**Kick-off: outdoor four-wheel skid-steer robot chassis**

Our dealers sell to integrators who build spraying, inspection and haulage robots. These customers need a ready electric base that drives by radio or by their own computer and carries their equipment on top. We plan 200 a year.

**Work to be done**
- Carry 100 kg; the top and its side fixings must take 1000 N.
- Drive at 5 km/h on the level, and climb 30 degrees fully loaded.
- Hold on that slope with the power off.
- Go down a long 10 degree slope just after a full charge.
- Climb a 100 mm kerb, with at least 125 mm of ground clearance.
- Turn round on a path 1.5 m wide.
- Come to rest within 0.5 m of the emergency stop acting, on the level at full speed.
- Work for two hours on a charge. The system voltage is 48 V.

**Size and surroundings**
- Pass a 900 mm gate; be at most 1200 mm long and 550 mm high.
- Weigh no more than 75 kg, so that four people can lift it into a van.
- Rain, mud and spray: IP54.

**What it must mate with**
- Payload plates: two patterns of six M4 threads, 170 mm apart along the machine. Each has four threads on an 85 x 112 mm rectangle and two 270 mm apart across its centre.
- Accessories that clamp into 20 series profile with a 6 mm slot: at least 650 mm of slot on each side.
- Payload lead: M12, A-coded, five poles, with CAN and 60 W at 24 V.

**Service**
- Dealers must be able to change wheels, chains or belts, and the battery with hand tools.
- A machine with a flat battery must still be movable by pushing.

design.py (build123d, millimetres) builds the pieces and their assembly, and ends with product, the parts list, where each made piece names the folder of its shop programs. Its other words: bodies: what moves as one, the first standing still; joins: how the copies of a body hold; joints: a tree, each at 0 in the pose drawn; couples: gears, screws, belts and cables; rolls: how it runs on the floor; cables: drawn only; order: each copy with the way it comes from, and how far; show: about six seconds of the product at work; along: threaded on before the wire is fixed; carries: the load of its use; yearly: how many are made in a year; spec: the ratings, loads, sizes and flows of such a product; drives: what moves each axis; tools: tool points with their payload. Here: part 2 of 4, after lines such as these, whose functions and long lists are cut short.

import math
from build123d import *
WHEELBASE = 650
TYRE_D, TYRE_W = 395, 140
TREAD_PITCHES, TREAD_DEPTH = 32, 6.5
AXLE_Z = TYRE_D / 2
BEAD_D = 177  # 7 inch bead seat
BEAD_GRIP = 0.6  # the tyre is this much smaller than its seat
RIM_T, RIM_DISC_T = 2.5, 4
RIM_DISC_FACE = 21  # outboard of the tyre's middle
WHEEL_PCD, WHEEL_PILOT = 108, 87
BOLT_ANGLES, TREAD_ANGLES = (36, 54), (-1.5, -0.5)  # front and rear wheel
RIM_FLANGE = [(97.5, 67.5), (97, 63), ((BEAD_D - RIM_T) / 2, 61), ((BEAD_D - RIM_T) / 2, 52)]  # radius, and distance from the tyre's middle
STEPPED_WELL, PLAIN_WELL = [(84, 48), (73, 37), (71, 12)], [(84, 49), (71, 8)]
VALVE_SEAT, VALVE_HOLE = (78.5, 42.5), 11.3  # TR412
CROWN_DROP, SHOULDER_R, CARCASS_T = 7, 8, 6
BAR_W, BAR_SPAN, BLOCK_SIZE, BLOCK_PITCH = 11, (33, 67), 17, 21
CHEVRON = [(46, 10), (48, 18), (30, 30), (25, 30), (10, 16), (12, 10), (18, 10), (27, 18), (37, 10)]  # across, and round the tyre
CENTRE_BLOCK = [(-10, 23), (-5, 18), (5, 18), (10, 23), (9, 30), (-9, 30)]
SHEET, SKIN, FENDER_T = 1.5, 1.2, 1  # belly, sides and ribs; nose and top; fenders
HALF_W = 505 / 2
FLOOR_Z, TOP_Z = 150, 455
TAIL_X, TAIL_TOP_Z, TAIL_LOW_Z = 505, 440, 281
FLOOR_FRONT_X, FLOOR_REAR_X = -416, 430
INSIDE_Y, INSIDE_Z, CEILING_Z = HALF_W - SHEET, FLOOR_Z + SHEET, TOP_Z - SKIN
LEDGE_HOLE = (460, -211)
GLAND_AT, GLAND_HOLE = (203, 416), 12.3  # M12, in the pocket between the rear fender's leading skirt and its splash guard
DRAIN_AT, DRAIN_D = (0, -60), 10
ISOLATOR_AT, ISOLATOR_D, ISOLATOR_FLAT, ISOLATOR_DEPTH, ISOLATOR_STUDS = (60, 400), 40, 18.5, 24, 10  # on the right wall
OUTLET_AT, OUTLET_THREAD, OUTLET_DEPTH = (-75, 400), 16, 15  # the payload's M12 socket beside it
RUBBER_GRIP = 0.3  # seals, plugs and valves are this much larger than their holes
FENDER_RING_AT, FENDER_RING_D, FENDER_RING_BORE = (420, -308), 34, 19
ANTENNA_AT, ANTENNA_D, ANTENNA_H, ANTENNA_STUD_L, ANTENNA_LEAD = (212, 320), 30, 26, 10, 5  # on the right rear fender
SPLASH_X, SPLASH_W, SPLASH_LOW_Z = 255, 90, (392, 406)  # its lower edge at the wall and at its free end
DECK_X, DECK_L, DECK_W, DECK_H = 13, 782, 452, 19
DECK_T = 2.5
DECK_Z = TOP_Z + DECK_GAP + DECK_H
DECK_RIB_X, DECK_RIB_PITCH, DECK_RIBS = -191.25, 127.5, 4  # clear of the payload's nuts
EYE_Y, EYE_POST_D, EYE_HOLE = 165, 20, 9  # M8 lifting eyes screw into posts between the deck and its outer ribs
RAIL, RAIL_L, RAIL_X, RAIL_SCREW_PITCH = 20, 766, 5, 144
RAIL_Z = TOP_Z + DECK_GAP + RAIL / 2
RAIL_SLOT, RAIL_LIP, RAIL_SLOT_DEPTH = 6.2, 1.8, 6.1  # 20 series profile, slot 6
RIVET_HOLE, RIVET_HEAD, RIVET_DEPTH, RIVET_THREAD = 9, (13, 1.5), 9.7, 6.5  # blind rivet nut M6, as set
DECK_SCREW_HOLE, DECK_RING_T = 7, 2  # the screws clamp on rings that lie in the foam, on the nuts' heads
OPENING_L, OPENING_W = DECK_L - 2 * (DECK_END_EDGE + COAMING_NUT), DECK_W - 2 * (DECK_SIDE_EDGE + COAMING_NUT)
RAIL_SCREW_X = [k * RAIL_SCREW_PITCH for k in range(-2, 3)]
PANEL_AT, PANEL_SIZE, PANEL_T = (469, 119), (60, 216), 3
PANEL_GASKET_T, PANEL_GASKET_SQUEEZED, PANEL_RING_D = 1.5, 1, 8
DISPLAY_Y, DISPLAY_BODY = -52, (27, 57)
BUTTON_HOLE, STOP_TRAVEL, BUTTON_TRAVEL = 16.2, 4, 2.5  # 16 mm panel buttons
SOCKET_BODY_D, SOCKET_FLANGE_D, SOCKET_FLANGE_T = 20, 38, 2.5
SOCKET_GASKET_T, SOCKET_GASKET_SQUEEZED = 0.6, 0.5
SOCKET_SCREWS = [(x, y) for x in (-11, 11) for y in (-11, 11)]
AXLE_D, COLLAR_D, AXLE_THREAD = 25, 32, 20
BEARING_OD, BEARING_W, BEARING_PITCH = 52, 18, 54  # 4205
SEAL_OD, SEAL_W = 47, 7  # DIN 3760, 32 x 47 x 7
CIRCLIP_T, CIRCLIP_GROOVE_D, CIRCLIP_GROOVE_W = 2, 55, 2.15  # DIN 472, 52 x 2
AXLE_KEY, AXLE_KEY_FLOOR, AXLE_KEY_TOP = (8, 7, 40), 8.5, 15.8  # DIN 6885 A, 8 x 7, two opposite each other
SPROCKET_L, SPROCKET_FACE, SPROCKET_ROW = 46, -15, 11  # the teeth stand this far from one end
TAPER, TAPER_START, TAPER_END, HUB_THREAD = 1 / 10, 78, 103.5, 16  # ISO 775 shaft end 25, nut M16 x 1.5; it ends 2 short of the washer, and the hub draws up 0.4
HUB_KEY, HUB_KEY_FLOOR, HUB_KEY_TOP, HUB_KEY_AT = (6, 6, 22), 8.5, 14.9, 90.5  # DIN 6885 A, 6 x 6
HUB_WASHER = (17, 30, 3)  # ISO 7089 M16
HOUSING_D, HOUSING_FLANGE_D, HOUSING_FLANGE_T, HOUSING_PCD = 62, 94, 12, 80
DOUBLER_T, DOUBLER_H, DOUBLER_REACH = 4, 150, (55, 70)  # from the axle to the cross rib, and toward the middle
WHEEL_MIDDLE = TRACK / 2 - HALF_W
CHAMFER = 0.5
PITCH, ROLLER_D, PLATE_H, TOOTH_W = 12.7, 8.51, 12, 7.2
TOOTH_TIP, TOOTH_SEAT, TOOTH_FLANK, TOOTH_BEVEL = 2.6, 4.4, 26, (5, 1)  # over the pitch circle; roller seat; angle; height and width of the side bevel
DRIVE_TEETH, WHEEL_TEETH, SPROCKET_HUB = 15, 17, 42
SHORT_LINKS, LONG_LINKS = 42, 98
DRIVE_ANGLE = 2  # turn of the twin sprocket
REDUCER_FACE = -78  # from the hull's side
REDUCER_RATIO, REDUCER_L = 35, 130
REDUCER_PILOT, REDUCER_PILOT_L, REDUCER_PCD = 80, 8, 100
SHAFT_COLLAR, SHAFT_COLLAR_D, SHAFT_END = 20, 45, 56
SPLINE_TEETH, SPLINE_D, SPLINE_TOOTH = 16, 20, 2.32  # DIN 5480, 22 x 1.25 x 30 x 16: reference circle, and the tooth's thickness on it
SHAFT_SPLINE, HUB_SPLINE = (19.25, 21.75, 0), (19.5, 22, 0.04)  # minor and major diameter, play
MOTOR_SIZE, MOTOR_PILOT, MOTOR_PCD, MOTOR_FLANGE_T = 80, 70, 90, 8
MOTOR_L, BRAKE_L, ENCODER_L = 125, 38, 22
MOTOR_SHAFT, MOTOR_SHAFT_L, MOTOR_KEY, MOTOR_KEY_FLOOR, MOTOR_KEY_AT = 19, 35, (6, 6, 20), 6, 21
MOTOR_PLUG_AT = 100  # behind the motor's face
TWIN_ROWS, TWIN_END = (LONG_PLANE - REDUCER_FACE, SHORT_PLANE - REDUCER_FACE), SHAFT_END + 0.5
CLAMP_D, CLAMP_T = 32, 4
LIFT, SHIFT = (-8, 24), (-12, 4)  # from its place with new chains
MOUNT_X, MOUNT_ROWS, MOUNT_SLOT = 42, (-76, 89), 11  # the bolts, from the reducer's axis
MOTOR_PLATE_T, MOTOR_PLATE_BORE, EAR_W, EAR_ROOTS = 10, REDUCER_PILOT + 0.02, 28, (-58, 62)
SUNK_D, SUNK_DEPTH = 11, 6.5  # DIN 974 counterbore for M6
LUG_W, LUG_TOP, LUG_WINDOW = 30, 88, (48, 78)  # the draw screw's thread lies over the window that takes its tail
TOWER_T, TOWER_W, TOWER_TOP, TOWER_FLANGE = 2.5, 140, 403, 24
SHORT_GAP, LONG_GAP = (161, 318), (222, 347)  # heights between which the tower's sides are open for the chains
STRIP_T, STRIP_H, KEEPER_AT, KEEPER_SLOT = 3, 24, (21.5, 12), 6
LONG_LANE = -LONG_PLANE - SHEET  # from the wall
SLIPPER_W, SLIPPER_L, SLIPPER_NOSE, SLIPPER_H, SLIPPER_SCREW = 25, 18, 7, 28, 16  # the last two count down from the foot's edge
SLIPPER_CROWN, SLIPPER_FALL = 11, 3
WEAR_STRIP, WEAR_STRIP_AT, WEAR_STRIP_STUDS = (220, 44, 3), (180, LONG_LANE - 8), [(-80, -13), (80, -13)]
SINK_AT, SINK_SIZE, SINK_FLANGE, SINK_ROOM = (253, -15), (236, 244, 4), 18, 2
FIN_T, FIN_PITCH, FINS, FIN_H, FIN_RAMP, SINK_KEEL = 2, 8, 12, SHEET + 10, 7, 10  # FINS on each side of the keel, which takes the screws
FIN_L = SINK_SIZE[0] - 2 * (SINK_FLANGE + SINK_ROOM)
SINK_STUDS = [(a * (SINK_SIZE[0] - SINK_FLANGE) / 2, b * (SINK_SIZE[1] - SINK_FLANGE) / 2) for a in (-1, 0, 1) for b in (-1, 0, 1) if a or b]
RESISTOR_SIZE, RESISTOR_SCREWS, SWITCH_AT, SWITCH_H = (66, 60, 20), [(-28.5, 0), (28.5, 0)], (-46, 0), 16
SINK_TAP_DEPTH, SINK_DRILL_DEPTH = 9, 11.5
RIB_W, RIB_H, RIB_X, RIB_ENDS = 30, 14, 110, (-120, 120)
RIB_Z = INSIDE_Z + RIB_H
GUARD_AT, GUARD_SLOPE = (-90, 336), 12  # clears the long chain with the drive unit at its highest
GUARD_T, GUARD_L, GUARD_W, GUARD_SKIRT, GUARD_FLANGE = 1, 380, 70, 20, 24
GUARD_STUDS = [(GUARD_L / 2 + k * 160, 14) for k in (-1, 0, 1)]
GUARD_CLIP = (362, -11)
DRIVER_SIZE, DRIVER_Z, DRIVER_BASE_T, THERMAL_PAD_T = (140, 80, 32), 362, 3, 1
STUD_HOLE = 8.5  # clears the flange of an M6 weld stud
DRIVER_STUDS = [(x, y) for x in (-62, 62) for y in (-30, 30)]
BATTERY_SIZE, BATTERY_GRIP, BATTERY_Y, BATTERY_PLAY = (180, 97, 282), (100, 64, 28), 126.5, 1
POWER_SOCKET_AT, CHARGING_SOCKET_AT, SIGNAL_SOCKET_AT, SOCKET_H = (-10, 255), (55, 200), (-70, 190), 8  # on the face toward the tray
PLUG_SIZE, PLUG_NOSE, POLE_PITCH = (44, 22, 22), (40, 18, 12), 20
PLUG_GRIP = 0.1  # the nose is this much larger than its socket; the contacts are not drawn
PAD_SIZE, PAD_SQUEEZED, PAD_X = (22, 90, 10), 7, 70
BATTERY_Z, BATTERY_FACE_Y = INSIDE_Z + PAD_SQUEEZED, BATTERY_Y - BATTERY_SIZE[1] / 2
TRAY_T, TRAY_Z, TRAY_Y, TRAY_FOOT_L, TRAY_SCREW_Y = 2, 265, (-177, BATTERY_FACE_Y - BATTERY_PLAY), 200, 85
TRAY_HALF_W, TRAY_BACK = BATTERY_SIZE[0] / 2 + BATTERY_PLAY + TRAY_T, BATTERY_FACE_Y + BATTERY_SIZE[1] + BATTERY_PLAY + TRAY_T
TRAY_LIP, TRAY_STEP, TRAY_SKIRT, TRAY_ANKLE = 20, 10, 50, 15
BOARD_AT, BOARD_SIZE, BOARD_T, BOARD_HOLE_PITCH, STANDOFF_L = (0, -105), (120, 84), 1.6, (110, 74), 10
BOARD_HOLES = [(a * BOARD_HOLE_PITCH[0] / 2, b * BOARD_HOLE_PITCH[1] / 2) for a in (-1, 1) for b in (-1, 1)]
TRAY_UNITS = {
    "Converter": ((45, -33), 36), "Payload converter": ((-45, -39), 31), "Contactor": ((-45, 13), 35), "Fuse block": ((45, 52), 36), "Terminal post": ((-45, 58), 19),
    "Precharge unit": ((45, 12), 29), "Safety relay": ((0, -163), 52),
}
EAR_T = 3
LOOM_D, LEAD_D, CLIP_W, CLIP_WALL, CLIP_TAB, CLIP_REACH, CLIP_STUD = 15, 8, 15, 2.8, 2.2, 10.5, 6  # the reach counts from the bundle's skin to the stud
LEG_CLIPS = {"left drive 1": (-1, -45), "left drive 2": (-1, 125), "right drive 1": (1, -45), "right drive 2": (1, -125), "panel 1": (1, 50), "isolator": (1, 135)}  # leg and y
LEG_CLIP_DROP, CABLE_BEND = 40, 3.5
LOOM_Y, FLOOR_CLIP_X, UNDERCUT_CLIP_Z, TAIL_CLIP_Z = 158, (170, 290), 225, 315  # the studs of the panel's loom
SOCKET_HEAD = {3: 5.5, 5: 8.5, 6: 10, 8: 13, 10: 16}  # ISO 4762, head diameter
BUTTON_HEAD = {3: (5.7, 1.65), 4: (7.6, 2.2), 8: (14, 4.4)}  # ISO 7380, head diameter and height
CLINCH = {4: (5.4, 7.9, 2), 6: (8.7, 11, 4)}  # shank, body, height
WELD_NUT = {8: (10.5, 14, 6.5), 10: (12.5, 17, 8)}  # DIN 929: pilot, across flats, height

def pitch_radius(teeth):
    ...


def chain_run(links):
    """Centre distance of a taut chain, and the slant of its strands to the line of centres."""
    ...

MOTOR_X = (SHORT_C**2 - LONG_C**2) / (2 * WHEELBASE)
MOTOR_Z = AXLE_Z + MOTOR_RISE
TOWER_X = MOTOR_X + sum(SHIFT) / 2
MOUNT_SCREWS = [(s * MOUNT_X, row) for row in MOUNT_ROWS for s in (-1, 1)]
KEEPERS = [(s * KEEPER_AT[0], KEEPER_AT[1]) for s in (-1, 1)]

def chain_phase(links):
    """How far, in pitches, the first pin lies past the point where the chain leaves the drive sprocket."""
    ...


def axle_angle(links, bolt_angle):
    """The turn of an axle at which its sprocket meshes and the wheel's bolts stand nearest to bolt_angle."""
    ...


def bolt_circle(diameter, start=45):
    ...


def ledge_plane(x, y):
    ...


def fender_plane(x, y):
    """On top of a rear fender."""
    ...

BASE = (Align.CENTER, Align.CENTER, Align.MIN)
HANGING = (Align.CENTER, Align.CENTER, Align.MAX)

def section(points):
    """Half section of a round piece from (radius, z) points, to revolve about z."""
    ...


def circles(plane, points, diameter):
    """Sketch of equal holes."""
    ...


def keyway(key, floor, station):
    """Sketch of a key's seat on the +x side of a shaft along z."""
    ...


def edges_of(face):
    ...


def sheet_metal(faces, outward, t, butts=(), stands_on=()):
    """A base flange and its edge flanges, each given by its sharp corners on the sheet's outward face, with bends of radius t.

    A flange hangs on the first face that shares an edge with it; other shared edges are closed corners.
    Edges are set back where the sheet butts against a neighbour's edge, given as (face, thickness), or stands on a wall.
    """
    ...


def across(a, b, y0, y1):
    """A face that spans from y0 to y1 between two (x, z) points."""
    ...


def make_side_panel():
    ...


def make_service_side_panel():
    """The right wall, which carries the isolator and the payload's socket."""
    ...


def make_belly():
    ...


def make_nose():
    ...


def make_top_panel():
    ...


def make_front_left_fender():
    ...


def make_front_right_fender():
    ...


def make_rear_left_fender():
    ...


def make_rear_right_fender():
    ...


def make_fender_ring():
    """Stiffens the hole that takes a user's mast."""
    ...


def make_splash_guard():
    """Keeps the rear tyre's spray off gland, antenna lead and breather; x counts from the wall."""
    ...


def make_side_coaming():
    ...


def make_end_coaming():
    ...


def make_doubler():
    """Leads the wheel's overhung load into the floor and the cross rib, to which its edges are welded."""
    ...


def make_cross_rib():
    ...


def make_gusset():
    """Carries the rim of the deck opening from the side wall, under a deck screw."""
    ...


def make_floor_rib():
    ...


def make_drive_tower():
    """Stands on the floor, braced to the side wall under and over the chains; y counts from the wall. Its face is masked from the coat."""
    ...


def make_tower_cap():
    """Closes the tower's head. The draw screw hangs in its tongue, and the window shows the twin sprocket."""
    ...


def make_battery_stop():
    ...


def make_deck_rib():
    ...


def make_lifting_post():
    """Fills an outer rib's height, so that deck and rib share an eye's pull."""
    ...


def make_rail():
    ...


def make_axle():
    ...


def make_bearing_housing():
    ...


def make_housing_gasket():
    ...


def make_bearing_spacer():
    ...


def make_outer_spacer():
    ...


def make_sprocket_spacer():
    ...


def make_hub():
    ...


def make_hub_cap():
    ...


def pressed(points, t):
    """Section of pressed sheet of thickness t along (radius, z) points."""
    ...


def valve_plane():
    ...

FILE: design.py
def rim(front):
    """A rolled 7 inch rim with its disc welded in. The front one shows its stepped valve side, the rear one its plain side."""
    outboard, inboard = (STEPPED_WELL, PLAIN_WELL) if front else (PLAIN_WELL, STEPPED_WELL)
    middle = RIM_DISC_FACE - RIM_DISC_T / 2
    with BuildPart() as wheel:
        revolve(pressed(RIM_FLANGE + outboard + [(r, -w) for r, w in (RIM_FLANGE + inboard)[::-1]], RIM_T), Axis.Z)
        revolve(pressed([(40, middle), (67, middle), (69.5, 10)] if front else [(40, middle), (65.5, middle), (69, 2)], RIM_DISC_T), Axis.Z)
        Cylinder(WHEEL_PILOT / 2, TYRE_W, mode=Mode.SUBTRACT)
        face = Plane.XY.offset(RIM_DISC_FACE)
        extrude(circles(face, bolt_circle(WHEEL_PCD, BOLT_ANGLES[0]), 10.5), -RIM_DISC_T, mode=Mode.SUBTRACT)
        if front:
            extrude(circles(face, bolt_circle(WHEEL_PCD, 0), 8.5), -RIM_DISC_T, mode=Mode.SUBTRACT)
        with Locations(Rot(0 if front else 180, 0, 0) * valve_plane().location):
            Cylinder(VALVE_HOLE / 2, 4 * RIM_T, mode=Mode.SUBTRACT)
    return wheel.part


def make_front_rim():
    return rim(True)


def make_rear_rim():
    return rim(False)


def make_tyre_valve():
    neck = (VALVE_HOLE + RUBBER_GRIP) / 2
    with BuildPart() as valve:
        revolve(section([(0, -5), (6.6, -5), (6.6, -RIM_T - 0.3), (neck, -RIM_T - 0.3), (neck, 0.5), (6.3, 1), (4.5, 3), (4.5, 6), (0, 6)]), Axis.Z)
    return valve.part


def make_tyre():
    half, tip = TYRE_W / 2, TYRE_D / 2
    crown = tip - TREAD_DEPTH
    height = lambda w, top=tip: top - CROWN_DROP * (w / half) ** 2
    bead = [(104, half), (100.5, half - 1), (98.5, 61.5), (90.5, 59.5), ((BEAD_D - BEAD_GRIP) / 2, 57.5), ((BEAD_D - BEAD_GRIP) / 2, 53), (100, 53), (112, half - CARCASS_T)]
    with BuildPart(mode=Mode.PRIVATE) as pitch:
        with BuildSketch(Plane.XZ):
            for s in (-1, 1):
                for w0, w1 in (BAR_SPAN, (BLOCK_PITCH - BLOCK_SIZE / 2, BLOCK_PITCH + BLOCK_SIZE / 2)):
                    Polygon(*[(crown - 8, s * w0), (height(w0), s * w0), (height(w1), s * w1), (crown - 8, s * w1)][::s], align=None)
            with Locations((tip, 0)):
                Rectangle(TREAD_DEPTH + 3, BLOCK_SIZE, align=(Align.MAX, Align.CENTER))
        extrude(amount=BAR_W / 2, both=True)
        between = Plane.YZ.rotated((0, 0, 180 / TREAD_PITCHES))
        for outline in (CENTRE_BLOCK, CHEVRON, [(-w, s) for w, s in CHEVRON[::-1]]):
            with BuildSketch(between.offset(tip - (0.4 if outline is CENTRE_BLOCK else 1.2))):
                Polygon(*[(s - math.pi * tip / TREAD_PITCHES, w) for w, s in outline[::-1]], align=None)
            extrude(amount=TREAD_DEPTH + 3, dir=-between.z_dir)
    with BuildPart() as tyre:
        with BuildSketch(Plane.XZ) as carcass:
            with BuildLine():
                for top, w in ((crown, half), (crown - CARCASS_T, half - CARCASS_T)):
                    ThreePointArc((height(w, top), -w), (top, 0), (height(w, top), w))
                for s in (-1, 1):
                    Polyline((height(half, crown), s * half), *[(r, s * w) for r, w in bead], (height(half - CARCASS_T, crown - CARCASS_T), s * (half - CARCASS_T)))
            make_face()
            fillet(carcass.vertices().filter_by(lambda v: v.X > 150), SHOULDER_R)
        revolve(axis=Axis.Z)
        with PolarLocations(0, TREAD_PITCHES):
            add(pitch.part)
    return tyre.part


# ---------------------------------------------------------------- drive units


def make_motor_plate():
    inside, slots = MOUNT_X - EAR_W / 2, [(x, row - sum(LIFT) / 2) for x, row in MOUNT_SCREWS]
    low, high = MOUNT_ROWS[0] - LIFT[1] - EAR_W / 2, MOUNT_ROWS[1] - LIFT[0] + EAR_W / 2
    with BuildPart() as plate:
        with BuildSketch() as outline:
            with Locations((0, (low + high) / 2)):
                Rectangle(2 * MOUNT_X + EAR_W, high - low)
            for root, way in zip(EAR_ROOTS, (Align.MAX, Align.MIN)):
                with Locations((0, root)):
                    Rectangle(2 * inside, high - low, align=(Align.CENTER, way), mode=Mode.SUBTRACT)
            Rectangle(LUG_W, LUG_TOP, align=(Align.CENTER, Align.MIN))
            fillet(outline.vertices(), 6)
            Circle(MOTOR_PLATE_BORE / 2, mode=Mode.SUBTRACT)
            with Locations((0, sum(LUG_WINDOW) / 2)):
                RectangleRounded(MOTOR_PLATE_T, LUG_WINDOW[1] - LUG_WINDOW[0], 2, mode=Mode.SUBTRACT)
            with Locations(*slots):
                SlotCenterToCenter(LIFT[1] - LIFT[0], MOUNT_SLOT, rotation=90, mode=Mode.SUBTRACT)
        extrude(amount=MOTOR_PLATE_T)
        with Locations(*[(x, y, MOTOR_PLATE_T) for x, y in bolt_circle(REDUCER_PCD)]):
            CounterBoreHole(6.6 / 2, SUNK_D / 2, SUNK_DEPTH)
        extrude(circles(Plane.XZ.offset(-LUG_TOP), [(0, MOTOR_PLATE_T / 2)], 6), LUG_TOP - LUG_WINDOW[1], mode=Mode.SUBTRACT)  # M6
    return plate.part


def make_nut_strip():
    """Carries two weld nuts behind the tower's face, and slides there on two shoulder screws."""
    with BuildPart() as strip:
        with BuildSketch():
            RectangleRounded(2 * MOUNT_X + STRIP_H, STRIP_H, 4)
            with Locations((0, KEEPER_AT[1])):
                RectangleRounded(2 * KEEPER_AT[0] + 14, 14, 4)
            with Locations((-MOUNT_X, 0), (MOUNT_X, 0)):
                Circle(WELD_NUT[10][0] / 2 + 0.05, mode=Mode.SUBTRACT)
            with Locations(*KEEPERS):
                Circle(4 / 2, mode=Mode.SUBTRACT)  # M4
        extrude(amount=STRIP_T)
    return strip.part


def make_clamp_washer():
    """Holds the twin sprocket against the collar of its shaft."""
    with BuildPart() as washer:
        with BuildSketch():
            Circle(CLAMP_D / 2)
            Circle(8.5 / 2, mode=Mode.SUBTRACT)
        extrude(amount=CLAMP_T)
    return washer.part


def make_chain_guard():
    """Keeps the cables off the long chain."""
    roof = across((0, 0), (GUARD_L, 0), GUARD_T, GUARD_W)
    flange, skirt = ([(0, y, 0), (GUARD_L, y, 0), (GUARD_L, y, z), (0, y, z)] for y, z in ((GUARD_T, GUARD_FLANGE), (GUARD_W, -GUARD_SKIRT)))
    with BuildPart() as guard:
        add(sheet_metal([roof, flange, skirt], (0, 0, 1), GUARD_T))
        with BuildSketch(Plane.XZ):
            with Locations(*GUARD_STUDS):
                Circle(STUD_HOLE / 2)
        extrude(amount=-GUARD_T, mode=Mode.SUBTRACT)
        extrude(circles(Plane.XZ.offset(-GUARD_W), [GUARD_CLIP], CLIP_STUD), GUARD_T, mode=Mode.SUBTRACT)
    return guard.part


def make_chain_slipper():
    """Its nose rests on the edge of the tower's foot, at the origin; x runs with the chain."""
    with BuildPart() as slipper:
        with BuildSketch() as outline:
            Polygon((-SLIPPER_NOSE, 0), (0, 0), (0, -SLIPPER_H), (SLIPPER_L, -SLIPPER_H), (SLIPPER_L, SLIPPER_CROWN - SLIPPER_FALL), (-SLIPPER_NOSE, SLIPPER_CROWN + 1), align=None)
            fillet(outline.vertices().filter_by(lambda v: v.Y > 1), 7)
        extrude(amount=SLIPPER_W)
        extrude(circles(Plane.YZ, [(-SLIPPER_SCREW, SLIPPER_W / 2)], 6.6), SLIPPER_L, mode=Mode.SUBTRACT)
    return slipper.part


def make_wear_strip():
    return pad(*WEAR_STRIP, WEAR_STRIP_STUDS, 7.5)


def tooth_gap(seat, length):
    """The two straight flanks that leave a roller's seat toward +x: where each starts and ends."""
    sin, cos = math.sin(math.radians(TOOTH_FLANK)), math.cos(math.radians(TOOTH_FLANK))
    return [(run * cos - seat * sin, side * (run * sin + seat * cos)) for run, side in ((length, 1), (0, 1), (0, -1), (length, -1))]


def tooth_row(teeth, station):
    """Half section of one row of teeth, from the hub out and back."""
    tip, (bevel_h, bevel_w) = pitch_radius(teeth) + TOOTH_TIP, TOOTH_BEVEL
    half = [(SPROCKET_HUB / 2, TOOTH_W / 2), (tip - bevel_h, TOOTH_W / 2), (tip, TOOTH_W / 2 - bevel_w)]
    return [(r, station - w) for r, w in half] + [(r, station + w) for r, w in half[::-1]]


def spline(minor, major, play):
    """Corners of the spline's teeth, whose involute flanks are drawn straight."""
    flank = [(d / 2, (SPLINE_TOOTH + play) / 2 - (d - SPLINE_D) / 2 * math.tan(math.radians(30))) for d in (minor, major)]
    tooth = [Vector(r, -w) for r, w in flank] + [Vector(r, w) for r, w in flank[::-1]]
    return [tuple(corner.rotate(Axis.Z, 360 * k / SPLINE_TEETH))[:2] for k in range(SPLINE_TEETH) for corner in tooth]


def sprocket(teeth, rows, start, end, bore, lead_in):
    """A turned blank with its teeth milled; a gap points along +x."""
    hub, r, c = SPROCKET_HUB / 2, bore / 2, CHAMFER
    with BuildPart() as wheel:
        revolve(section([
            (r, start + lead_in), (r + lead_in, start), (hub - c, start), (hub, start + c), *[p for row in rows for p in tooth_row(teeth, row)],
            (hub, end - c), (hub - c, end), (r + lead_in, end), (r, end - lead_in),
        ]), Axis.Z)
        with BuildSketch(Plane.XY.offset(start)):
            with PolarLocations(pitch_radius(teeth), teeth):
                Circle(TOOTH_SEAT)
                Polygon(*tooth_gap(TOOTH_SEAT, 5), align=None)
        extrude(amount=end - start, mode=Mode.SUBTRACT)
    return wheel.part


def make_wheel_sprocket():
    with BuildPart() as wheel:
        add(sprocket(WHEEL_TEETH, [0], -SPROCKET_ROW, SPROCKET_L - SPROCKET_ROW, AXLE_D, CHAMFER))
        Box(2 * AXLE_KEY_TOP, AXLE_KEY[0], 2 * SPROCKET_L, mode=Mode.SUBTRACT)
    return wheel.part


def make_twin_sprocket():
    with BuildPart() as wheel:
        add(sprocket(DRIVE_TEETH, TWIN_ROWS, SHAFT_COLLAR, TWIN_END, HUB_SPLINE[0], CHAMFER))
        with BuildSketch():
            Polygon(*spline(*HUB_SPLINE), align=None)
        extrude(amount=TWIN_END, mode=Mode.SUBTRACT)
    return wheel.part


def chain(links):
    """A closed chain round the drive sprocket at the origin and the wheel sprocket along +x.

    Its sealing rings, and the connecting link whose clip stands 1.5 further inboard, are not drawn.
    """
    (centres, slant), r1, r2 = chain_run(links), pitch_radius(DRIVE_TEETH), pitch_radius(WHEEL_TEETH)
    run, wrap = centres * math.cos(math.radians(slant)) / PITCH, WHEEL_TEETH * (0.5 - slant / 180)
    ray = lambda length, angle: Vector(length, 0).rotate(Axis.Z, angle)
    pins = []
    for s in (k + chain_phase(links) for k in range(links)):
        if s < run:
            pins.append(ray(r1, 90 - slant) + ray(s * PITCH, -slant))
        elif s < run + wrap:
            pins.append(Vector(centres, 0) + ray(r2, 90 - slant - (s - run) * 360 / WHEEL_TEETH))
        elif s < 2 * run + wrap:
            pins.append(Vector(centres, 0) + ray(r2, slant - 90) + ray((s - run - wrap) * PITCH, 180 + slant))
        else:
            pins.append(ray(r1, slant - 90 - (s - 2 * run - wrap) * 360 / DRIVE_TEETH))
    places = [Location((p + q) / 2, math.degrees(math.atan2(q.Y - p.Y, q.X - p.X))) for p, q in edges_of(pins)]
    pair = []
    for inner_face, outer_face, pin_d, pin_l in ((3.95, 5.95, ROLLER_D, 3.95), (7, 9, 4.5, 10.3)):
        with BuildPart() as link:
            with BuildSketch(Plane.XY.offset(inner_face), Plane.XY.offset(-outer_face)):
                SlotCenterToCenter(PITCH, PLATE_H)
            extrude(amount=outer_face - inner_face)
            with GridLocations(PITCH, 0, 2, 1):
                Cylinder(pin_d / 2, 2 * pin_l)
        pair.append(link.part)
    with BuildPart() as loop:
        add([place * pair[k % 2] for k, place in enumerate(places)])
    return loop.part


def make_short_chain():
    return chain(SHORT_LINKS)


def make_long_chain():
    return chain(LONG_LINKS)


def make_reducer():
    with BuildPart() as case:
        with BuildSketch():
            RectangleRounded(90, 90, 8)
            with Locations(*bolt_circle(REDUCER_PCD)):
                Circle(6 / 2, mode=Mode.SUBTRACT)  # M6
        extrude(amount=-12)
        Cylinder(REDUCER_PILOT / 2, REDUCER_PILOT_L, align=BASE)
        chamfer(case.edges().sort_by(Axis.Z)[-1], 1)
        Cylinder(82 / 2, REDUCER_L - 40, align=HANGING)
        with BuildSketch(Plane.XY.offset(-REDUCER_L)):
            RectangleRounded(MOTOR_SIZE, MOTOR_SIZE, 8)
        extrude(amount=40)
        extrude(circles(Plane.XY.offset(-REDUCER_L), bolt_circle(MOTOR_PCD), 5), 15, mode=Mode.SUBTRACT)  # M5
        revolve(section([(0, -REDUCER_L), (MOTOR_PILOT / 2 + 0.02, -REDUCER_L), (MOTOR_PILOT / 2 + 0.02, 4 - REDUCER_L), (15.05, 4 - REDUCER_L), (15.05, SHAFT_COLLAR), (0, SHAFT_COLLAR)]), Axis.Z, mode=Mode.SUBTRACT)
    return case.part


def make_reducer_output():
    collar, root = SHAFT_COLLAR_D / 2, SHAFT_SPLINE[0] / 2
    with BuildPart() as shaft:
        revolve(section([(0, -25), (8.1, -25), (8.1, -50), (15, -50), (15, REDUCER_PILOT_L + 1), (collar, REDUCER_PILOT_L + 1), (collar, SHAFT_COLLAR), (root, SHAFT_COLLAR), (root, SHAFT_END), (0, SHAFT_END)]), Axis.Z)
        with BuildSketch(Plane.XY.offset(SHAFT_COLLAR)):
            Polygon(*spline(*SHAFT_SPLINE), align=None)
        extrude(amount=SHAFT_END - SHAFT_COLLAR - 1)
        extrude(circles(Plane.XY.offset(SHAFT_END), [(0, 0)], 8), -19, mode=Mode.SUBTRACT)  # M8
    return shaft.part


def make_reducer_input():
    with BuildPart() as coupling:
        revolve(section([(0, -25.2), (8, -25.2), (8, -50.2), (15, -50.2), (15, 5 - REDUCER_L), (0, 5 - REDUCER_L)]), Axis.Z)
        with BuildSketch(Plane.XY.offset(-REDUCER_L)):
            Circle(MOTOR_SHAFT / 2)
            Rectangle(12.3, MOTOR_KEY[0], align=(Align.MIN, Align.CENTER))
        extrude(amount=MOTOR_SHAFT_L, mode=Mode.SUBTRACT)
    return coupling.part


def motor_section():
    with BuildSketch() as outline:
        RectangleRounded(MOTOR_SIZE, MOTOR_SIZE, 8)
        with PolarLocations(MOTOR_PCD / 2 + 4, 4, 45):
            Circle(10, mode=Mode.SUBTRACT)  # way for the key to the flange screws
    return outline.sketch


def make_motor():
    with BuildPart() as stator:
        with BuildSketch():
            RectangleRounded(MOTOR_SIZE, MOTOR_SIZE, 8)
            with Locations(*bolt_circle(MOTOR_PCD)):
                Circle(5.8 / 2, mode=Mode.SUBTRACT)
        extrude(amount=-MOTOR_FLANGE_T)
        extrude(motor_section(), -MOTOR_L)
        Cylinder(MOTOR_PILOT / 2, 3, align=BASE)
        with Locations((0, MOTOR_SIZE / 2 + 7, -MOTOR_PLUG_AT)):
            Box(24, 14, 22)  # keyed power socket
        revolve(section([(0, 3), (10.05, 3), (10.05, -25), (22, -25), (22, -100), (10.05, -100), (10.05, -MOTOR_L), (0, -MOTOR_L)]), Axis.Z, mode=Mode.SUBTRACT)
    return stator.part


def make_motor_rotor():
    tail = -MOTOR_L - BRAKE_L - ENCODER_L + 6
    with BuildPart() as rotor:
        revolve(section([(0, MOTOR_SHAFT_L), (9, MOTOR_SHAFT_L), (MOTOR_SHAFT / 2, MOTOR_SHAFT_L - CHAMFER), (MOTOR_SHAFT / 2, 3), (10, 3), (10, -26), (21.5, -26), (21.5, -99), (10, -99), (10, -MOTOR_L + 1), (7, -MOTOR_L + 1), (7, tail), (0, tail)]), Axis.Z)
        extrude(keyway(MOTOR_KEY, MOTOR_KEY_FLOOR, MOTOR_KEY_AT), MOTOR_KEY[1], mode=Mode.SUBTRACT)
    return rotor.part


def motor_stage(length, bore_depth):
    """A housing on the motor's tail, with its keyed socket on top."""
    with BuildPart() as stage:
        extrude(motor_section(), -length)
        Cylinder(7.1, bore_depth, align=HANGING, mode=Mode.SUBTRACT)
        with Locations((0, MOTOR_SIZE / 2 + 5, -length / 2)):
            Box(18, 10, 14)
    return stage.part


def make_motor_brake():
    with BuildPart() as brake:
        add(motor_stage(BRAKE_L, BRAKE_L))
        with Locations(Plane((-MOTOR_SIZE / 2, 0, -BRAKE_L / 2), z_dir=(-1, 0, 0))):
            Cylinder(4, 45, align=BASE)  # hand release lever; it springs back, and is no joint
    return brake.part


def make_motor_encoder():
    return motor_stage(ENCODER_L, ENCODER_L - 4)


# ---------------------------------------------------------------- electrics


def pad(length, width, t, holes=(), hole_d=0):
    with BuildPart() as sheet:
        with BuildSketch():
            RectangleRounded(length, width, 3)
            if holes:
                with Locations(*holes):
                    Circle(hole_d / 2, mode=Mode.SUBTRACT)
        extrude(amount=t)
    return sheet.part


def make_battery_pad():
    return pad(*PAD_SIZE)


def make_thermal_pad():
    return pad(*DRIVER_SIZE[:2], THERMAL_PAD_T, DRIVER_STUDS, STUD_HOLE)


def make_controller_board():
    return pad(*BOARD_SIZE, BOARD_T, BOARD_HOLES, 3.2)


TRAY_STUDS = [(x + s * half, y) for (x, y), half in TRAY_UNITS.values() for s in (-1, 1)]
TRAY_STANDOFFS = [(BOARD_AT[0] + x, BOARD_AT[1] + y) for x, y in BOARD_HOLES]
TRAY_SCREWS = [(s * RIB_X, t * TRAY_SCREW_Y) for s in (-1, 1) for t in (-1, 1)]


def make_electronics_tray():
    """Its legs run on past the top and turn in, and with its lip they make the pocket that the battery stands in."""
    sole, foot, half, (front, end) = RIB_Z + TRAY_T - TRAY_Z, TRAY_FOOT_L / 2, TRAY_HALF_W, TRAY_Y
    leg = [
        (front, 0), (end, 0), (end, -TRAY_STEP), (TRAY_BACK, -TRAY_STEP), (TRAY_BACK, -TRAY_SKIRT),
        (foot, sole + TRAY_ANKLE), (foot, sole), (-foot, sole), (-foot, sole + TRAY_ANKLE), (front, -TRAY_SKIRT),
    ]
    faces = [across((-half, 0), (half, 0), front, end)]
    for s in (-1, 1):
        faces.append([(s * half, y, z) for y, z in leg])
        faces.append(across((s * half, sole), (s * (RIB_X + 12), sole), -foot, foot))
        faces.append([(s * x, TRAY_BACK, -z) for x, z in ((half, TRAY_STEP), (half - TRAY_LIP, TRAY_STEP), (half - TRAY_LIP, TRAY_SKIRT), (half, TRAY_SKIRT))])
    faces.append([(-half, end, 0), (half, end, 0), (half - TRAY_LIP, end, -TRAY_LIP), (TRAY_LIP - half, end, -TRAY_LIP)])
    with BuildPart() as tray:
        add(sheet_metal(faces, (0, 0, 1), TRAY_T))
        extrude(circles(Plane.XY, TRAY_STUDS, 4) + circles(Plane.XY, TRAY_STANDOFFS, 4.2), -TRAY_T, mode=Mode.SUBTRACT)
        extrude(circles(Plane.XY.offset(sole), TRAY_SCREWS, 8), -TRAY_T, mode=Mode.SUBTRACT)
        for s, y in LEG_CLIPS.values():
            extrude(circles(Plane.YZ.offset(s * half), [(y, -LEG_CLIP_DROP)], CLIP_STUD), -s * TRAY_T, mode=Mode.SUBTRACT)
    return tray.part


def plug_section(grip=0):
    """One corner is cut off, so that the plug goes in one way only."""
    with BuildSketch() as outline:
        Rectangle(PLUG_NOSE[0] + grip, PLUG_NOSE[1] + grip)
        chamfer(outline.vertices().group_by(Axis.X)[0].sort_by(Axis.Y)[0], 5)
    return outline.sketch


def make_battery():
    top, face = BATTERY_SIZE[2], Plane.XZ.offset(BATTERY_SIZE[1] / 2)
    with BuildPart() as pack:
        Box(*BATTERY_SIZE, align=BASE)
        fillet(pack.edges().filter_by(Axis.Z), 6)
        with Locations((0, 0, top)):
            Box(*BATTERY_GRIP, align=HANGING, mode=Mode.SUBTRACT)
            Box(BATTERY_GRIP[0], 18, 8, align=HANGING)  # sunk carrying handle
        with Locations(face):
            with Locations(CHARGING_SOCKET_AT):
                Box(22, 14, SOCKET_H, align=BASE)
            with Locations(SIGNAL_SOCKET_AT):
                Cylinder(6, SOCKET_H, align=BASE)
        extrude(face * Pos(*POWER_SOCKET_AT) * plug_section(), -PLUG_NOSE[2], mode=Mode.SUBTRACT)  # shrouds both poles
    return pack.part

def make_battery_plug():
    with BuildPart() as body:
        Box(*PLUG_SIZE, align=BASE)
        fillet(body.edges().filter_by(Axis.Z), 3)
        extrude(plug_section(PLUG_GRIP), 1 - PLUG_NOSE[2])
    return body.part


def sink_section():
    """The extruded profile: its base stands on the floor, at y = 0."""
    with BuildSketch() as profile:
        Rectangle(*SINK_SIZE[1:], align=(Align.CENTER, Align.MIN))
        Rectangle(SINK_KEEL, FIN_H, align=(Align.CENTER, Align.MAX))
        with Locations(*[(s * ((SINK_KEEL - FIN_T) / 2 + k * FIN_PITCH), 0) for s in (-1, 1) for k in range(1, FINS + 1)]):
            Rectangle(FIN_T, FIN_H, align=(Align.CENTER, Align.MAX))
    return profile.sketch


def make_heat_sink():
    (length, width, base), end = SINK_SIZE, FIN_L / 2
    with BuildPart() as sink:
        extrude(Plane.YZ * sink_section(), length / 2, both=True)
        with BuildSketch(Plane.XZ):  # the fins are cut back for the flange, and ramped so that stones don't catch
            for s in (-1, 1):
                Polygon(*[(s * x, z) for x, z in ((end, 0), (end, FIN_RAMP - FIN_H), (end - FIN_RAMP, -FIN_H), (length / 2, -FIN_H), (length / 2, 0))][::s], align=None)
        extrude(amount=width / 2, both=True, mode=Mode.SUBTRACT)
        extrude(circles(Plane.XY, SINK_STUDS, 7), base, mode=Mode.SUBTRACT)
        with Locations(*[(x, y, base) for x, y in (*RESISTOR_SCREWS, SWITCH_AT)]):
            Hole(4 / 2, SINK_TAP_DEPTH)  # M4
            Hole(3.3 / 2, SINK_DRILL_DEPTH)
    return sink.part


def make_braking_resistor():
    length, width, high = RESISTOR_SIZE
    with BuildPart() as resistor:
        add(pad(length, width, EAR_T, RESISTOR_SCREWS, 4.3))
        Box(length - 20, width, high, align=BASE)
    return resistor.part


def make_thermal_switch():
    with BuildPart() as switch:
        extrude(hexagon(17), 4)
        Cylinder(8, SWITCH_H, align=BASE)
        Cylinder(2, 6, align=HANGING)
    return switch.part


def make_motor_driver():
    length, width, high = DRIVER_SIZE
    with BuildPart() as driver:
        add(pad(length, width, DRIVER_BASE_T, DRIVER_STUDS, 6.6))
        Box(length - 36, width, high - 8, align=BASE)
        with Locations((0, -22, high - 8)):
            Box(96, 16, 8, align=BASE)  # terminals: supply and phases
        with Locations((-30, 18, high - 8), (30, 18, high - 8)):
            Box(26, 10, 8, align=BASE)  # keyed sockets: encoder and CAN
    return driver.part


def tray_unit(name, size, studs=(), round_body=False):
    """A unit with two ears for the tray's studs, and terminal studs on top."""
    half = TRAY_UNITS[name][1]
    with BuildPart() as unit:
        add(pad(2 * half + 12, 14, EAR_T, [(-half, 0), (half, 0)], 4.5))
        if round_body:
            Cylinder(size[0] / 2, size[2], align=BASE)
        else:
            Box(*size, align=BASE)
        if studs:
            with Locations(*[(x, y, size[2]) for x, y in studs]):
                Cylinder(3, 8, align=BASE)
    return unit.part


def make_converter():
    return tray_unit("Converter", (58, 54, 26))


def make_payload_converter():
    return tray_unit("Payload converter", (50, 42, 22))


def make_contactor():
    return tray_unit("Contactor", (54, 54, 52), [(0, -13), (0, 13)], round_body=True)


def make_fuse_block():
    return tray_unit("Fuse block", (58, 44, 22), [(x, y) for x in (-20, 20) for y in (-10, 10)])


def make_terminal_post():
    return tray_unit("Terminal post", (24, 24, 22), [(0, 0)], round_body=True)


def make_precharge_unit():
    return tray_unit("Precharge unit", (44, 32, 20))


def make_safety_relay():
    return tray_unit("Safety relay", (90, 22.5, 90))


def make_radio_receiver():
    return pad(44, 26, 14)


def clip_axis(bundle):
    """Where a P-clip holds its bundle, seen from the foot of its stud; the bundle runs along y."""
    return -bundle / 2 - CLIP_REACH, bundle / 2 + CLIP_WALL


def p_clip(bundle):
    """Band and rubber liner are drawn as one."""
    x, z = clip_axis(bundle)
    with BuildPart() as clip:
        with BuildSketch(Plane.XZ):
            with Locations((x, 0)):
                Rectangle(CLIP_W / 2 - x, CLIP_TAB, align=(Align.MIN, Align.MIN))
            with Locations((x, z)):
                Circle(z)
                Circle(bundle / 2, mode=Mode.SUBTRACT)
        extrude(amount=CLIP_W / 2, both=True)
        Cylinder(6.4 / 2, CLIP_TAB, align=BASE, mode=Mode.SUBTRACT)
    return clip.part


def make_loom_clip():
    return p_clip(LOOM_D)


def make_lead_clip():
    return p_clip(LEAD_D)


def isolator_section(room=0):
    """Two flats keep the body from turning in the wall."""
    with BuildSketch() as outline:
        Circle(ISOLATOR_D / 2 + room)
        Rectangle(2 * ISOLATOR_D, 2 * (ISOLATOR_FLAT + room), mode=Mode.INTERSECT)
    return outline.sketch


def make_isolator():
    with BuildPart() as body:
        extrude(isolator_section(), -ISOLATOR_DEPTH)
        Cylinder(26, 5, align=BASE)
        chamfer(body.edges().sort_by(Axis.Z)[-1], 2)
        with Locations((0, 0, 5)):
            Hole(6.05, 15)
        with Locations((-ISOLATOR_STUDS, 0, -ISOLATOR_DEPTH), (ISOLATOR_STUDS, 0, -ISOLATOR_DEPTH)):
            Cylinder(3, 10, align=HANGING)
    return body.part


def make_isolator_knob():
    with BuildPart() as knob:
        revolve(section([(0, -9.9), (6, -9.9), (6, 5.1), (19, 5.1), (19, 9), (0, 9)]), Axis.Z)
        with BuildSketch(Plane.XY.offset(9)):
            SlotOverall(36, 9)
        extrude(amount=14)
    return knob.part


def make_payload_socket():
    """An M12 panel socket, drawn with its sealing cap screwed in; its contacts are not drawn."""
    r = OUTLET_THREAD / 2
    return turned([(0, -OUTLET_DEPTH), (r, -OUTLET_DEPTH), (r, 0), (10, 0), (10, 4), (7.5, 4), (7.5, 10), (6.5, 11), (0, 11)])


def make_antenna():
    with BuildPart() as antenna:
        Cylinder(ANTENNA_D / 2, ANTENNA_H, align=BASE)
        fillet(antenna.edges().sort_by(Axis.Z)[-1], 10)
        Cylinder(6, ANTENNA_STUD_L, align=HANGING)
    return antenna.part


def make_charge_display():
    with BuildPart() as display:
        add(pad(DISPLAY_BODY[0] + 5, DISPLAY_BODY[1] + 5, 1))
        Box(*DISPLAY_BODY, 18, align=HANGING)
    return display.part


def make_charge_socket():
    body, flange, seat = SOCKET_BODY_D / 2, SOCKET_FLANGE_D / 2, SOCKET_GASKET_SQUEEZED
    with BuildPart() as socket:
        revolve(section([(0, -22), (body, -22), (body, seat), (flange, seat), (flange, SOCKET_FLANGE_T), (12, SOCKET_FLANGE_T), (12, 9), (10.5, 10.5), (0, 10.5)]), Axis.Z)
        extrude(circles(Plane.XY, SOCKET_SCREWS, 3.4), SOCKET_FLANGE_T, mode=Mode.SUBTRACT)
    return socket.part


def make_socket_gasket():
    with BuildPart() as gasket:
        add(ring(SOCKET_BODY_D + 0.5, SOCKET_FLANGE_D - 0.5, SOCKET_GASKET_T))
        extrude(circles(Plane.XY, SOCKET_SCREWS, 3.4), SOCKET_GASKET_T, mode=Mode.SUBTRACT)
    return gasket.part


def make_power_button():
    with BuildPart() as body:
        revolve(section([(0, -26), (7, -26), (7, -15), (8, -15), (8, 0), (9, 0), (9, 1.5), (7.5, 3), (6.1, 3), (6.1, -5 - BUTTON_TRAVEL), (0, -5 - BUTTON_TRAVEL)]), Axis.Z)
    return body.part


def make_power_button_cap():
    with BuildPart() as cap:
        revolve(section([(0, -5), (6, -5), (6, 4.5), (5, 5.5), (0, 5.5)]), Axis.Z)
    return cap.part


def make_stop_button():
    with BuildPart() as body:
        revolve(section([(0, -32), (7.4, -32), (7.4, -10), (8, -10), (8, 0), (10.5, 0), (10.5, 2.5), (11.5, 2.5), (11.5, 6), (6.1, 6), (6.1, -STOP_TRAVEL), (0, -STOP_TRAVEL)]), Axis.Z)
    return body.part


def make_stop_button_head():
    with BuildPart() as head:
        revolve(section([(0, 0), (6, 0), (6, 10.5), (11.7, 10.5), (11.7, 5), (13.2, 5), (13.5, 13.5), (15, 15), (15, 18.5), (13.5, 20), (0, 20.5)]), Axis.Z)
    return head.part


def make_cable_gland():
    with BuildPart() as gland:
        extrude(hexagon(15), 3.5)
        revolve(section([(0, -8), (6, -8), (6, 5.5), (8.3, 5.5), (8.3, 17), (6, 22), (0, 22)]), Axis.Z)
        Hole(ANTENNA_LEAD / 2)
    return gland.part


def make_breather():
    with BuildPart() as vent:
        extrude(hexagon(17), 7)
        Cylinder(6, 8, align=HANGING)
    return vent.part


def make_drain_plug():
    r = (DRAIN_D + RUBBER_GRIP) / 2
    with BuildPart() as plug:
        revolve(section([(0, -2), (r + 2, -2), (r + 2.5, 0), (r, 0), (r, SHEET), (r + 1, SHEET), (r, SHEET + 2), (r - 2, SHEET + 2), (r - 2, -0.8), (0, -0.8)]), Axis.Z)
    return plug.part


# ---------------------------------------------------------------- standard parts


def hexagon(across_flats):
    with BuildSketch() as outline:
        RegularPolygon(across_flats / 2, 6, major_radius=False)
    return outline.sketch


def turned(points):
    with BuildPart() as part:
        revolve(section(points), Axis.Z)
    return part.part


def ring(bore, outside, high):
    return turned([(bore / 2, 0), (outside / 2, 0), (outside / 2, high), (bore / 2, high)])


def screw(d, length, head, key):
    with BuildPart() as part:
        revolve(section([(0, -length), (d / 2 - 0.1 * d, -length), (d / 2, 0.1 * d - length), (d / 2, 0), *head, (0, head[-1][1])]), Axis.Z)
        extrude(Plane.XY.offset(head[-1][1]) * hexagon(key), -0.55 * head[-1][1], mode=Mode.SUBTRACT)
    return part.part


def cap_screw(d, length):
    r = SOCKET_HEAD[d] / 2
    return screw(d, length, [(r, 0), (r, 0.9 * d), (r - 0.1 * d, d)], {3: 2.5, 5: 4, 6: 5, 8: 6, 10: 8}[d])


def button_screw(d, length):
    r, high = BUTTON_HEAD[d][0] / 2, BUTTON_HEAD[d][1]
    return screw(d, length, [(r, 0), (r, 0.15 * high), (0.8 * r, 0.65 * high), (0.45 * r, high)], {3: 2, 4: 2.5, 8: 5}[d])


def set_screw(d, length):
    with BuildPart() as part:
        Cylinder(d / 2, length, align=HANGING)
        extrude(hexagon(d / 2), -0.4 * length, mode=Mode.SUBTRACT)
    return part.part


def hex_nut(d, across_flats, high, flange=0):
    with BuildPart() as nut:
        extrude(hexagon(across_flats), high)
        if flange:
            Cylinder(flange / 2, 0.8, align=BASE)
        Cylinder(d / 2, high, align=BASE, mode=Mode.SUBTRACT)
    return nut.part


def clinch_nut(d):
    shank, body, high = CLINCH[d]
    return turned([(d / 2, -0.9), (shank / 2, -0.9), (shank / 2, 0), (body / 2, 0), (body / 2, high), (d / 2, high)])


def make_rivet_nut():
    """As set; the collar that folds behind the sheet is not drawn."""
    body, (head, high), neck = RIVET_HOLE / 2, RIVET_HEAD, RIVET_THREAD - RIVET_DEPTH
    return turned([(3, -RIVET_DEPTH), (body - 0.4, -RIVET_DEPTH), (body, 0.4 - RIVET_DEPTH), (body, 0), (head / 2, 0), (head / 2, high), (3.6, high), (3.6, neck), (3, neck)])


def weld_nut(d):
    pilot, across_flats, high = WELD_NUT[d]
    with BuildPart() as nut:
        extrude(hexagon(across_flats), high)
        Cylinder(pilot / 2, 0.9, align=HANGING)
        Cylinder(d / 2, 2 * high, mode=Mode.SUBTRACT)
    return nut.part


def hex_bolt(d, length, across_flats, high, flange=0):
    with BuildPart() as bolt:
        extrude(hexagon(across_flats), high)
        revolve(section([(0, -length), (0.4 * d, -length), (d / 2, 0.1 * d - length), (d / 2, 0), (0, 0)]), Axis.Z)
        if flange:
            revolve(section([(0, 0), (flange / 2, 0), (flange / 2, 1.5), (across_flats / 2 - 1, 3.3), (0, 3.3)]), Axis.Z)
    return bolt.part


def make_keeper_screw():
    with BuildPart() as keeper:
        revolve(section([(0, -6), (2, -6), (2, 0), (2.75, 0), (2.75, 3), (4.25, 3), (4.25, 5.4), (0, 5.4)]), Axis.Z)
        with Locations((0, 0, 5.4)):
            Box(9, 1, 1.2, align=HANGING, mode=Mode.SUBTRACT)
    return keeper.part


def weld_stud(length):
    return turned([(0, 0), (3.75, 0), (3.75, 0.9), (3, 0.9), (3, length), (0, length)])


def clinch_stud(d):
    return turned([(0, 0), (d / 2, 0), (d / 2, 12), (0, 12)])


def parallel_key(width, high, length):
    with BuildPart() as key:
        with BuildSketch(Plane.YZ):
            SlotOverall(length, width, rotation=90)
        extrude(amount=high)
    return key.part


def make_slot_nut():
    half = [(2.9, 0.8), (2.9, RAIL_LIP), (4.9, RAIL_LIP), (4.9, 3.4), (3, 5.4)]
    with BuildPart() as nut:
        with BuildSketch(Plane.YZ):
            Polygon(*half, *[(-y, z) for y, z in half[::-1]], align=None)
        extrude(amount=5, both=True)
        Cylinder(2, 6, align=BASE, mode=Mode.SUBTRACT)
    return nut.part


def make_circlip():
    with BuildPart() as clip:
        with BuildSketch():
            Circle(CIRCLIP_GROOVE_D / 2)
            with Locations((0, -0.9)):
                Circle(23.7, mode=Mode.SUBTRACT)
            with Locations((0, -23.2)):
                Rectangle(17, 5.2)
            with Locations((0, -25)):
                Rectangle(7.6, 12, mode=Mode.SUBTRACT)
            with Locations((-6.3, -23), (6.3, -23)):
                Circle(1.25, mode=Mode.SUBTRACT)
        extrude(amount=CIRCLIP_T)
    return clip.part


def make_shaft_seal():
    r, outside = COLLAR_D / 2, (SEAL_OD + RUBBER_GRIP) / 2
    return turned([
        (outside - 0.6, 0), (outside, 0.7), (outside, SEAL_W - 0.7), (outside - 0.6, SEAL_W), (outside - 2.4, SEAL_W), (outside - 2.4, 2), (r + 2.1, 2), (r + 2.5, 6), (r + 1.6, 6.6),
        (r, 5.2), (r, 4.8), (r + 1.4, 2), (r, 0.7), (r, 0.3), (r + 1.5, 0),
    ])


# ---------------------------------------------------------------- places

# The right side is the left side turned about z. On a side, z of a place points outward.
SIDES = [Location(), Rot(0, 0, 180)]
OUTWARD, INWARD, FLIP = Rot(90, 0, 0), Rot(-90, 0, 0), Rot(180, 0, 0)
WHEELS = ["front left", "rear left", "rear right", "front right"]
AXLE_LINKS = [SHORT_LINKS, LONG_LINKS] * 2
HOUSINGS = [side * Pos(x, -HALF_W, AXLE_Z) * OUTWARD for side in SIDES for x in (-WHEELBASE / 2, WHEELBASE / 2)]
AXLE_TURNS = [axle_angle(links, angle) for links, angle in zip(AXLE_LINKS, BOLT_ANGLES * 2)]
AXLES = [at * Rot(0, 0, turn) for at, turn in zip(HOUSINGS, AXLE_TURNS)]
RIMS = [at * Pos(0, 0, WHEEL_MIDDLE) * Rot(0, 0, -BOLT_ANGLES[0] - 90) for at in AXLES]
TYRES = [at * Pos(0, 0, WHEEL_MIDDLE) * Rot(0, 0, TREAD_ANGLES[k % 2]) * Rot(180 * (k % 2 == 0), 0, 0) for k, at in enumerate(HOUSINGS)]
DRIVES = [side * Pos(MOTOR_X, -HALF_W - REDUCER_FACE, MOTOR_Z) * OUTWARD for side in SIDES]
OUTPUTS = [at * Rot(0, 0, DRIVE_ANGLE) for at in DRIVES]
MOTORS = [at * Pos(0, 0, -REDUCER_L) for at in DRIVES]
DOUBLERS = [at * (Pos(0, 0, -SHEET) * Rot(0, 180, 0) if k % 2 else Pos(0, 0, -SHEET - DOUBLER_T)) for k, at in enumerate(HOUSINGS)]
HOUSING_FIXINGS = [at * Pos(x, y) for at in HOUSINGS for x, y in bolt_circle(HOUSING_PCD)]
RIBS = [side * Pos(-RIB_X, 0, INSIDE_Z) for side in SIDES]
WALLS = [side * Pos(0, -INSIDE_Y) for side in SIDES]
TOWERS = [wall * Pos(TOWER_X, 0) for wall in WALLS]
MOUNT_FIXINGS = [at * Pos(x, y) for at in DRIVES for x, y in MOUNT_SCREWS]
STRIPS = [at * Pos(0, row, MOTOR_PLATE_T + TOWER_T) * Rot(0, 0, 180 * (row < 0)) for at in DRIVES for row in MOUNT_ROWS]
DRAW_SCREWS = [at * Pos(0, TOWER_TOP + TOWER_T - MOTOR_Z, MOTOR_PLATE_T / 2) * INWARD for at in DRIVES]
GUARDS = [wall * Pos(GUARD_AT[0], 0, GUARD_AT[1]) * Rot(0, GUARD_SLOPE, 0) for wall in WALLS]
GUARD_FIXINGS = [at * Pos(x, 0, z) * INWARD for at in GUARDS for x, z in GUARD_STUDS]
SLIPPERS = [at * Pos(TOWER_W / 2, LONG_LANE + SLIPPER_W / 2, LONG_GAP[0]) * OUTWARD for at in TOWERS]
SLIPPER_FIXINGS = [at * Pos(TOWER_W / 2, LONG_LANE, LONG_GAP[0] - SLIPPER_SCREW) * Rot(0, 90, 0) for at in TOWERS]
WEAR_STRIPS = [wall * Pos(*WEAR_STRIP_AT, INSIDE_Z) for wall in WALLS]
SINKS = [side * Pos(*SINK_AT, INSIDE_Z) for side in SIDES[::-1]]  # each under its side's motor
RESISTORS = [at * Pos(0, 0, SINK_SIZE[2]) for at in SINKS]
DRIVERS = [side * Pos(MOTOR_X, INSIDE_Y, DRIVER_Z) * OUTWARD for side in SIDES]  # each on the wall at its motor's tail
DRIVER_FIXINGS = [at * Pos(x, y) for at in DRIVERS for x, y in DRIVER_STUDS]
DECK = Pos(DECK_X, 0, DECK_Z)
RAIL_FIXINGS = [Pos(RAIL_X + x, s * DECK_W / 2, RAIL_Z) * Rot(-90 * s, 0, 0) for s in (-1, 1) for x in RAIL_SCREW_X]
LEDGE_PANEL = ledge_plane(*PANEL_AT).location
PANEL = LEDGE_PANEL * Pos(0, 0, PANEL_GASKET_SQUEEZED + PANEL_T)
LEDGE_FIXING = ledge_plane(*LEDGE_HOLE).location
ANTENNA = fender_plane(*ANTENNA_AT).location
GLANDS = [Pos(GLAND_AT[0], s * HALF_W, GLAND_AT[1]) * Rot(-90 * s, 0, 0) for s in (-1, 1)]
TRAY = Pos(0, 0, TRAY_Z)
BOARD = TRAY * Pos(*BOARD_AT, STANDOFF_L - TRAY_T)
UNITS = {name: TRAY * Pos(*at) for name, (at, _) in TRAY_UNITS.items()}
BATTERY_FACE = Pos(0, BATTERY_FACE_Y, BATTERY_Z) * OUTWARD
BATTERY_PLUG = BATTERY_FACE * Pos(*POWER_SOCKET_AT)
DECK_RIB_PLACES = [Pos(DECK_RIB_X + k * DECK_RIB_PITCH, 0, DECK_Z - DECK_T) * FLIP for k in range(DECK_RIBS)]
EYE_POSTS = [rib * Pos(0, s * EYE_Y) for rib in (DECK_RIB_PLACES[0], DECK_RIB_PLACES[-1]) for s in (-1, 1)]
ISOLATOR, OUTLET = (Pos(x, HALF_W, z) * INWARD for x, z in (ISOLATOR_AT, OUTLET_AT))
UNDERCUT = Vector(TAIL_X - FLOOR_REAR_X, 0, TAIL_LOW_Z - FLOOR_Z)
LOOM_STUDS = [
    Plane(on, x_dir=(0, 1, 0), z_dir=inward).offset(SHEET).location
    for on, inward in ((Vector(FLOOR_REAR_X, LOOM_Y, FLOOR_Z) + UNDERCUT * (UNDERCUT_CLIP_Z - FLOOR_Z) / UNDERCUT.Z, UNDERCUT.cross(Vector(0, 1, 0))), ((TAIL_X, LOOM_Y, TAIL_CLIP_Z), (-1, 0, 0)))
]
CLIPS = {
    **{name: Plane((s * TRAY_HALF_W, y, TRAY_Z - LEG_CLIP_DROP), x_dir=(0, 0, -1), z_dir=(s, 0, 0)).location for name, (s, y) in LEG_CLIPS.items()},
    **{f"panel {n}": Pos(x, LOOM_Y, INSIDE_Z) * Rot(0, 0, 90) for n, x in enumerate(FLOOR_CLIP_X, 2)},
    **{f"panel {n}": at * Pos(0, 0, 1.6) for n, at in enumerate(LOOM_STUDS, 4)},
}
LEAD_CLIPS = [at * Pos(GUARD_CLIP[0], GUARD_W, GUARD_CLIP[1]) * INWARD for at in GUARDS]


def up(z):
    return Pos(0, 0, z)


if __name__ == "__main__":
    side_panel, side_coaming, end_coaming, doubler = make_side_panel(), make_side_coaming(), make_end_coaming(), make_doubler()
    cross_rib, gusset, floor_rib, battery_stop, splash_guard, deck_rib = make_cross_rib(), make_gusset(), make_floor_rib(), make_battery_stop(), make_splash_guard(), make_deck_rib()
    axle, housing, housing_gasket, bearing_spacer, outer_spacer, sprocket_spacer = make_axle(), make_bearing_housing(), make_housing_gasket(), make_bearing_spacer(), make_outer_spacer(), make_sprocket_spacer()
    hub, hub_cap, front_rim, rear_rim, tyre, valve = make_hub(), make_hub_cap(), make_front_rim(), make_rear_rim(), make_tyre(), make_tyre_valve()
    inner_ring, outer_ring, circlip, seal = ring(AXLE_D, 33.6, BEARING_W), ring(34.2, BEARING_OD, BEARING_W), make_circlip(), make_shaft_seal()
    wheel_sprocket, twin_sprocket, short_chain, long_chain = make_wheel_sprocket(), make_twin_sprocket(), make_short_chain(), make_long_chain()
    tower, tower_cap, nut_strip, keeper, motor_plate = make_drive_tower(), make_tower_cap(), make_nut_strip(), make_keeper_screw(), make_motor_plate()
    clamp_washer, guard, resistor = make_clamp_washer(), make_chain_guard(), make_braking_resistor()
    slipper, wear_strip, heat_sink, thermal_switch, loom_clip, lead_clip = make_chain_slipper(), make_wear_strip(), make_heat_sink(), make_thermal_switch(), make_loom_clip(), make_lead_clip()
    reducer, reducer_output, reducer_input = make_reducer(), make_reducer_output(), make_reducer_input()
    motor, rotor, brake, encoder, driver, thermal_pad = make_motor(), make_motor_rotor(), make_motor_brake(), make_motor_encoder(), make_motor_driver(), make_thermal_pad()
    rail, slot_nut, battery_pad = make_rail(), make_slot_nut(), make_battery_pad()
    axle_key, hub_key, motor_key = (parallel_key(*size) for size in (AXLE_KEY, HUB_KEY, MOTOR_KEY))
    axle_nut, hub_nut, hub_washer = hex_nut(AXLE_THREAD, 30, 10), hex_nut(HUB_THREAD, 24, 8), ring(*HUB_WASHER)
    m3x8, m5x20, m6x12, m6x16, m6x30, m8x25, m10x16 = (cap_screw(*size) for size in ((3, 8), (5, 20), (6, 12), (6, 16), (6, 30), (8, 25), (10, 16)))
    draw_screw, mount_screw, housing_nut, mount_nut = hex_bolt(6, 45, 10, 4), hex_bolt(10, 25, 15, 9.2, 22.3), weld_nut(8), weld_nut(10)
    button_m3x6, button_m4x10, button_m8x20, plug_screw = button_screw(3, 6), button_screw(4, 10), button_screw(8, 20), set_screw(4, 4)
    clinch_m4, clinch_m6, stud, tray_stud, standoff = clinch_nut(4), clinch_nut(6), weld_stud(12), clinch_stud(4), ring(3, 4.2, STANDOFF_L)
    flange_m4, flange_m6, washer_m6, gland_nut, button_nut = hex_nut(4, 7, 4.6, 10), hex_nut(6, 10, 6, 14), ring(6.4, 12, 1.6), hex_nut(12, 15, 2.8), hex_nut(16, 18, 3)
    rivet_nut, stud_m6, washer_m8 = make_rivet_nut(), clinch_stud(CLIP_STUD), ring(8.4, 16, 1.6)
    lifting_post, post_screw, lifting_plug = make_lifting_post(), button_screw(8, 12), set_screw(8, 10)
    deck_ring, panel_ring = ring(DECK_SCREW_HOLE, RIVET_HEAD[0], DECK_RING_T), ring(4, PANEL_RING_D, PANEL_GASKET_SQUEEZED)
    assembly = Compound(children=[
        Location() * make_belly(),  # Belly-1
        Pos(0, -INSIDE_Y) * OUTWARD * side_panel,  # Side panel-1
        Pos(0, HALF_W) * OUTWARD * make_service_side_panel(),  # Service side panel-1
        Location() * make_nose(),  # Nose-1
        Location() * make_top_panel(),  # Top panel-1
        Location() * make_front_left_fender(),  # Front left fender-1
        Location() * make_front_right_fender(),  # Front right fender-1
        Location() * make_rear_left_fender(),  # Rear left fender-1
        Location() * make_rear_right_fender(),  # Rear right fender-1
        fender_plane(*FENDER_RING_AT).location * make_fender_ring(),  # Fender ring-1
        *[Pos(SPLASH_X - s * SKIN / 2, s * HALF_W) * Rot(90, 90 * s, 0) * splash_guard for s in (-1, 1)],  # Splash guard
        *[Pos(DECK_X, 0, TOP_Z) * Rot(0, 0, a) * Pos(0, OPENING_W / 2) * side_coaming for a in (180, 0)],  # Side coaming
        *[Pos(DECK_X, 0, TOP_Z) * Rot(0, 0, a) * Pos(0, OPENING_L / 2) * end_coaming for a in (90, -90)],  # End coaming
        *[at * doubler for at in DOUBLERS],  # Doubler
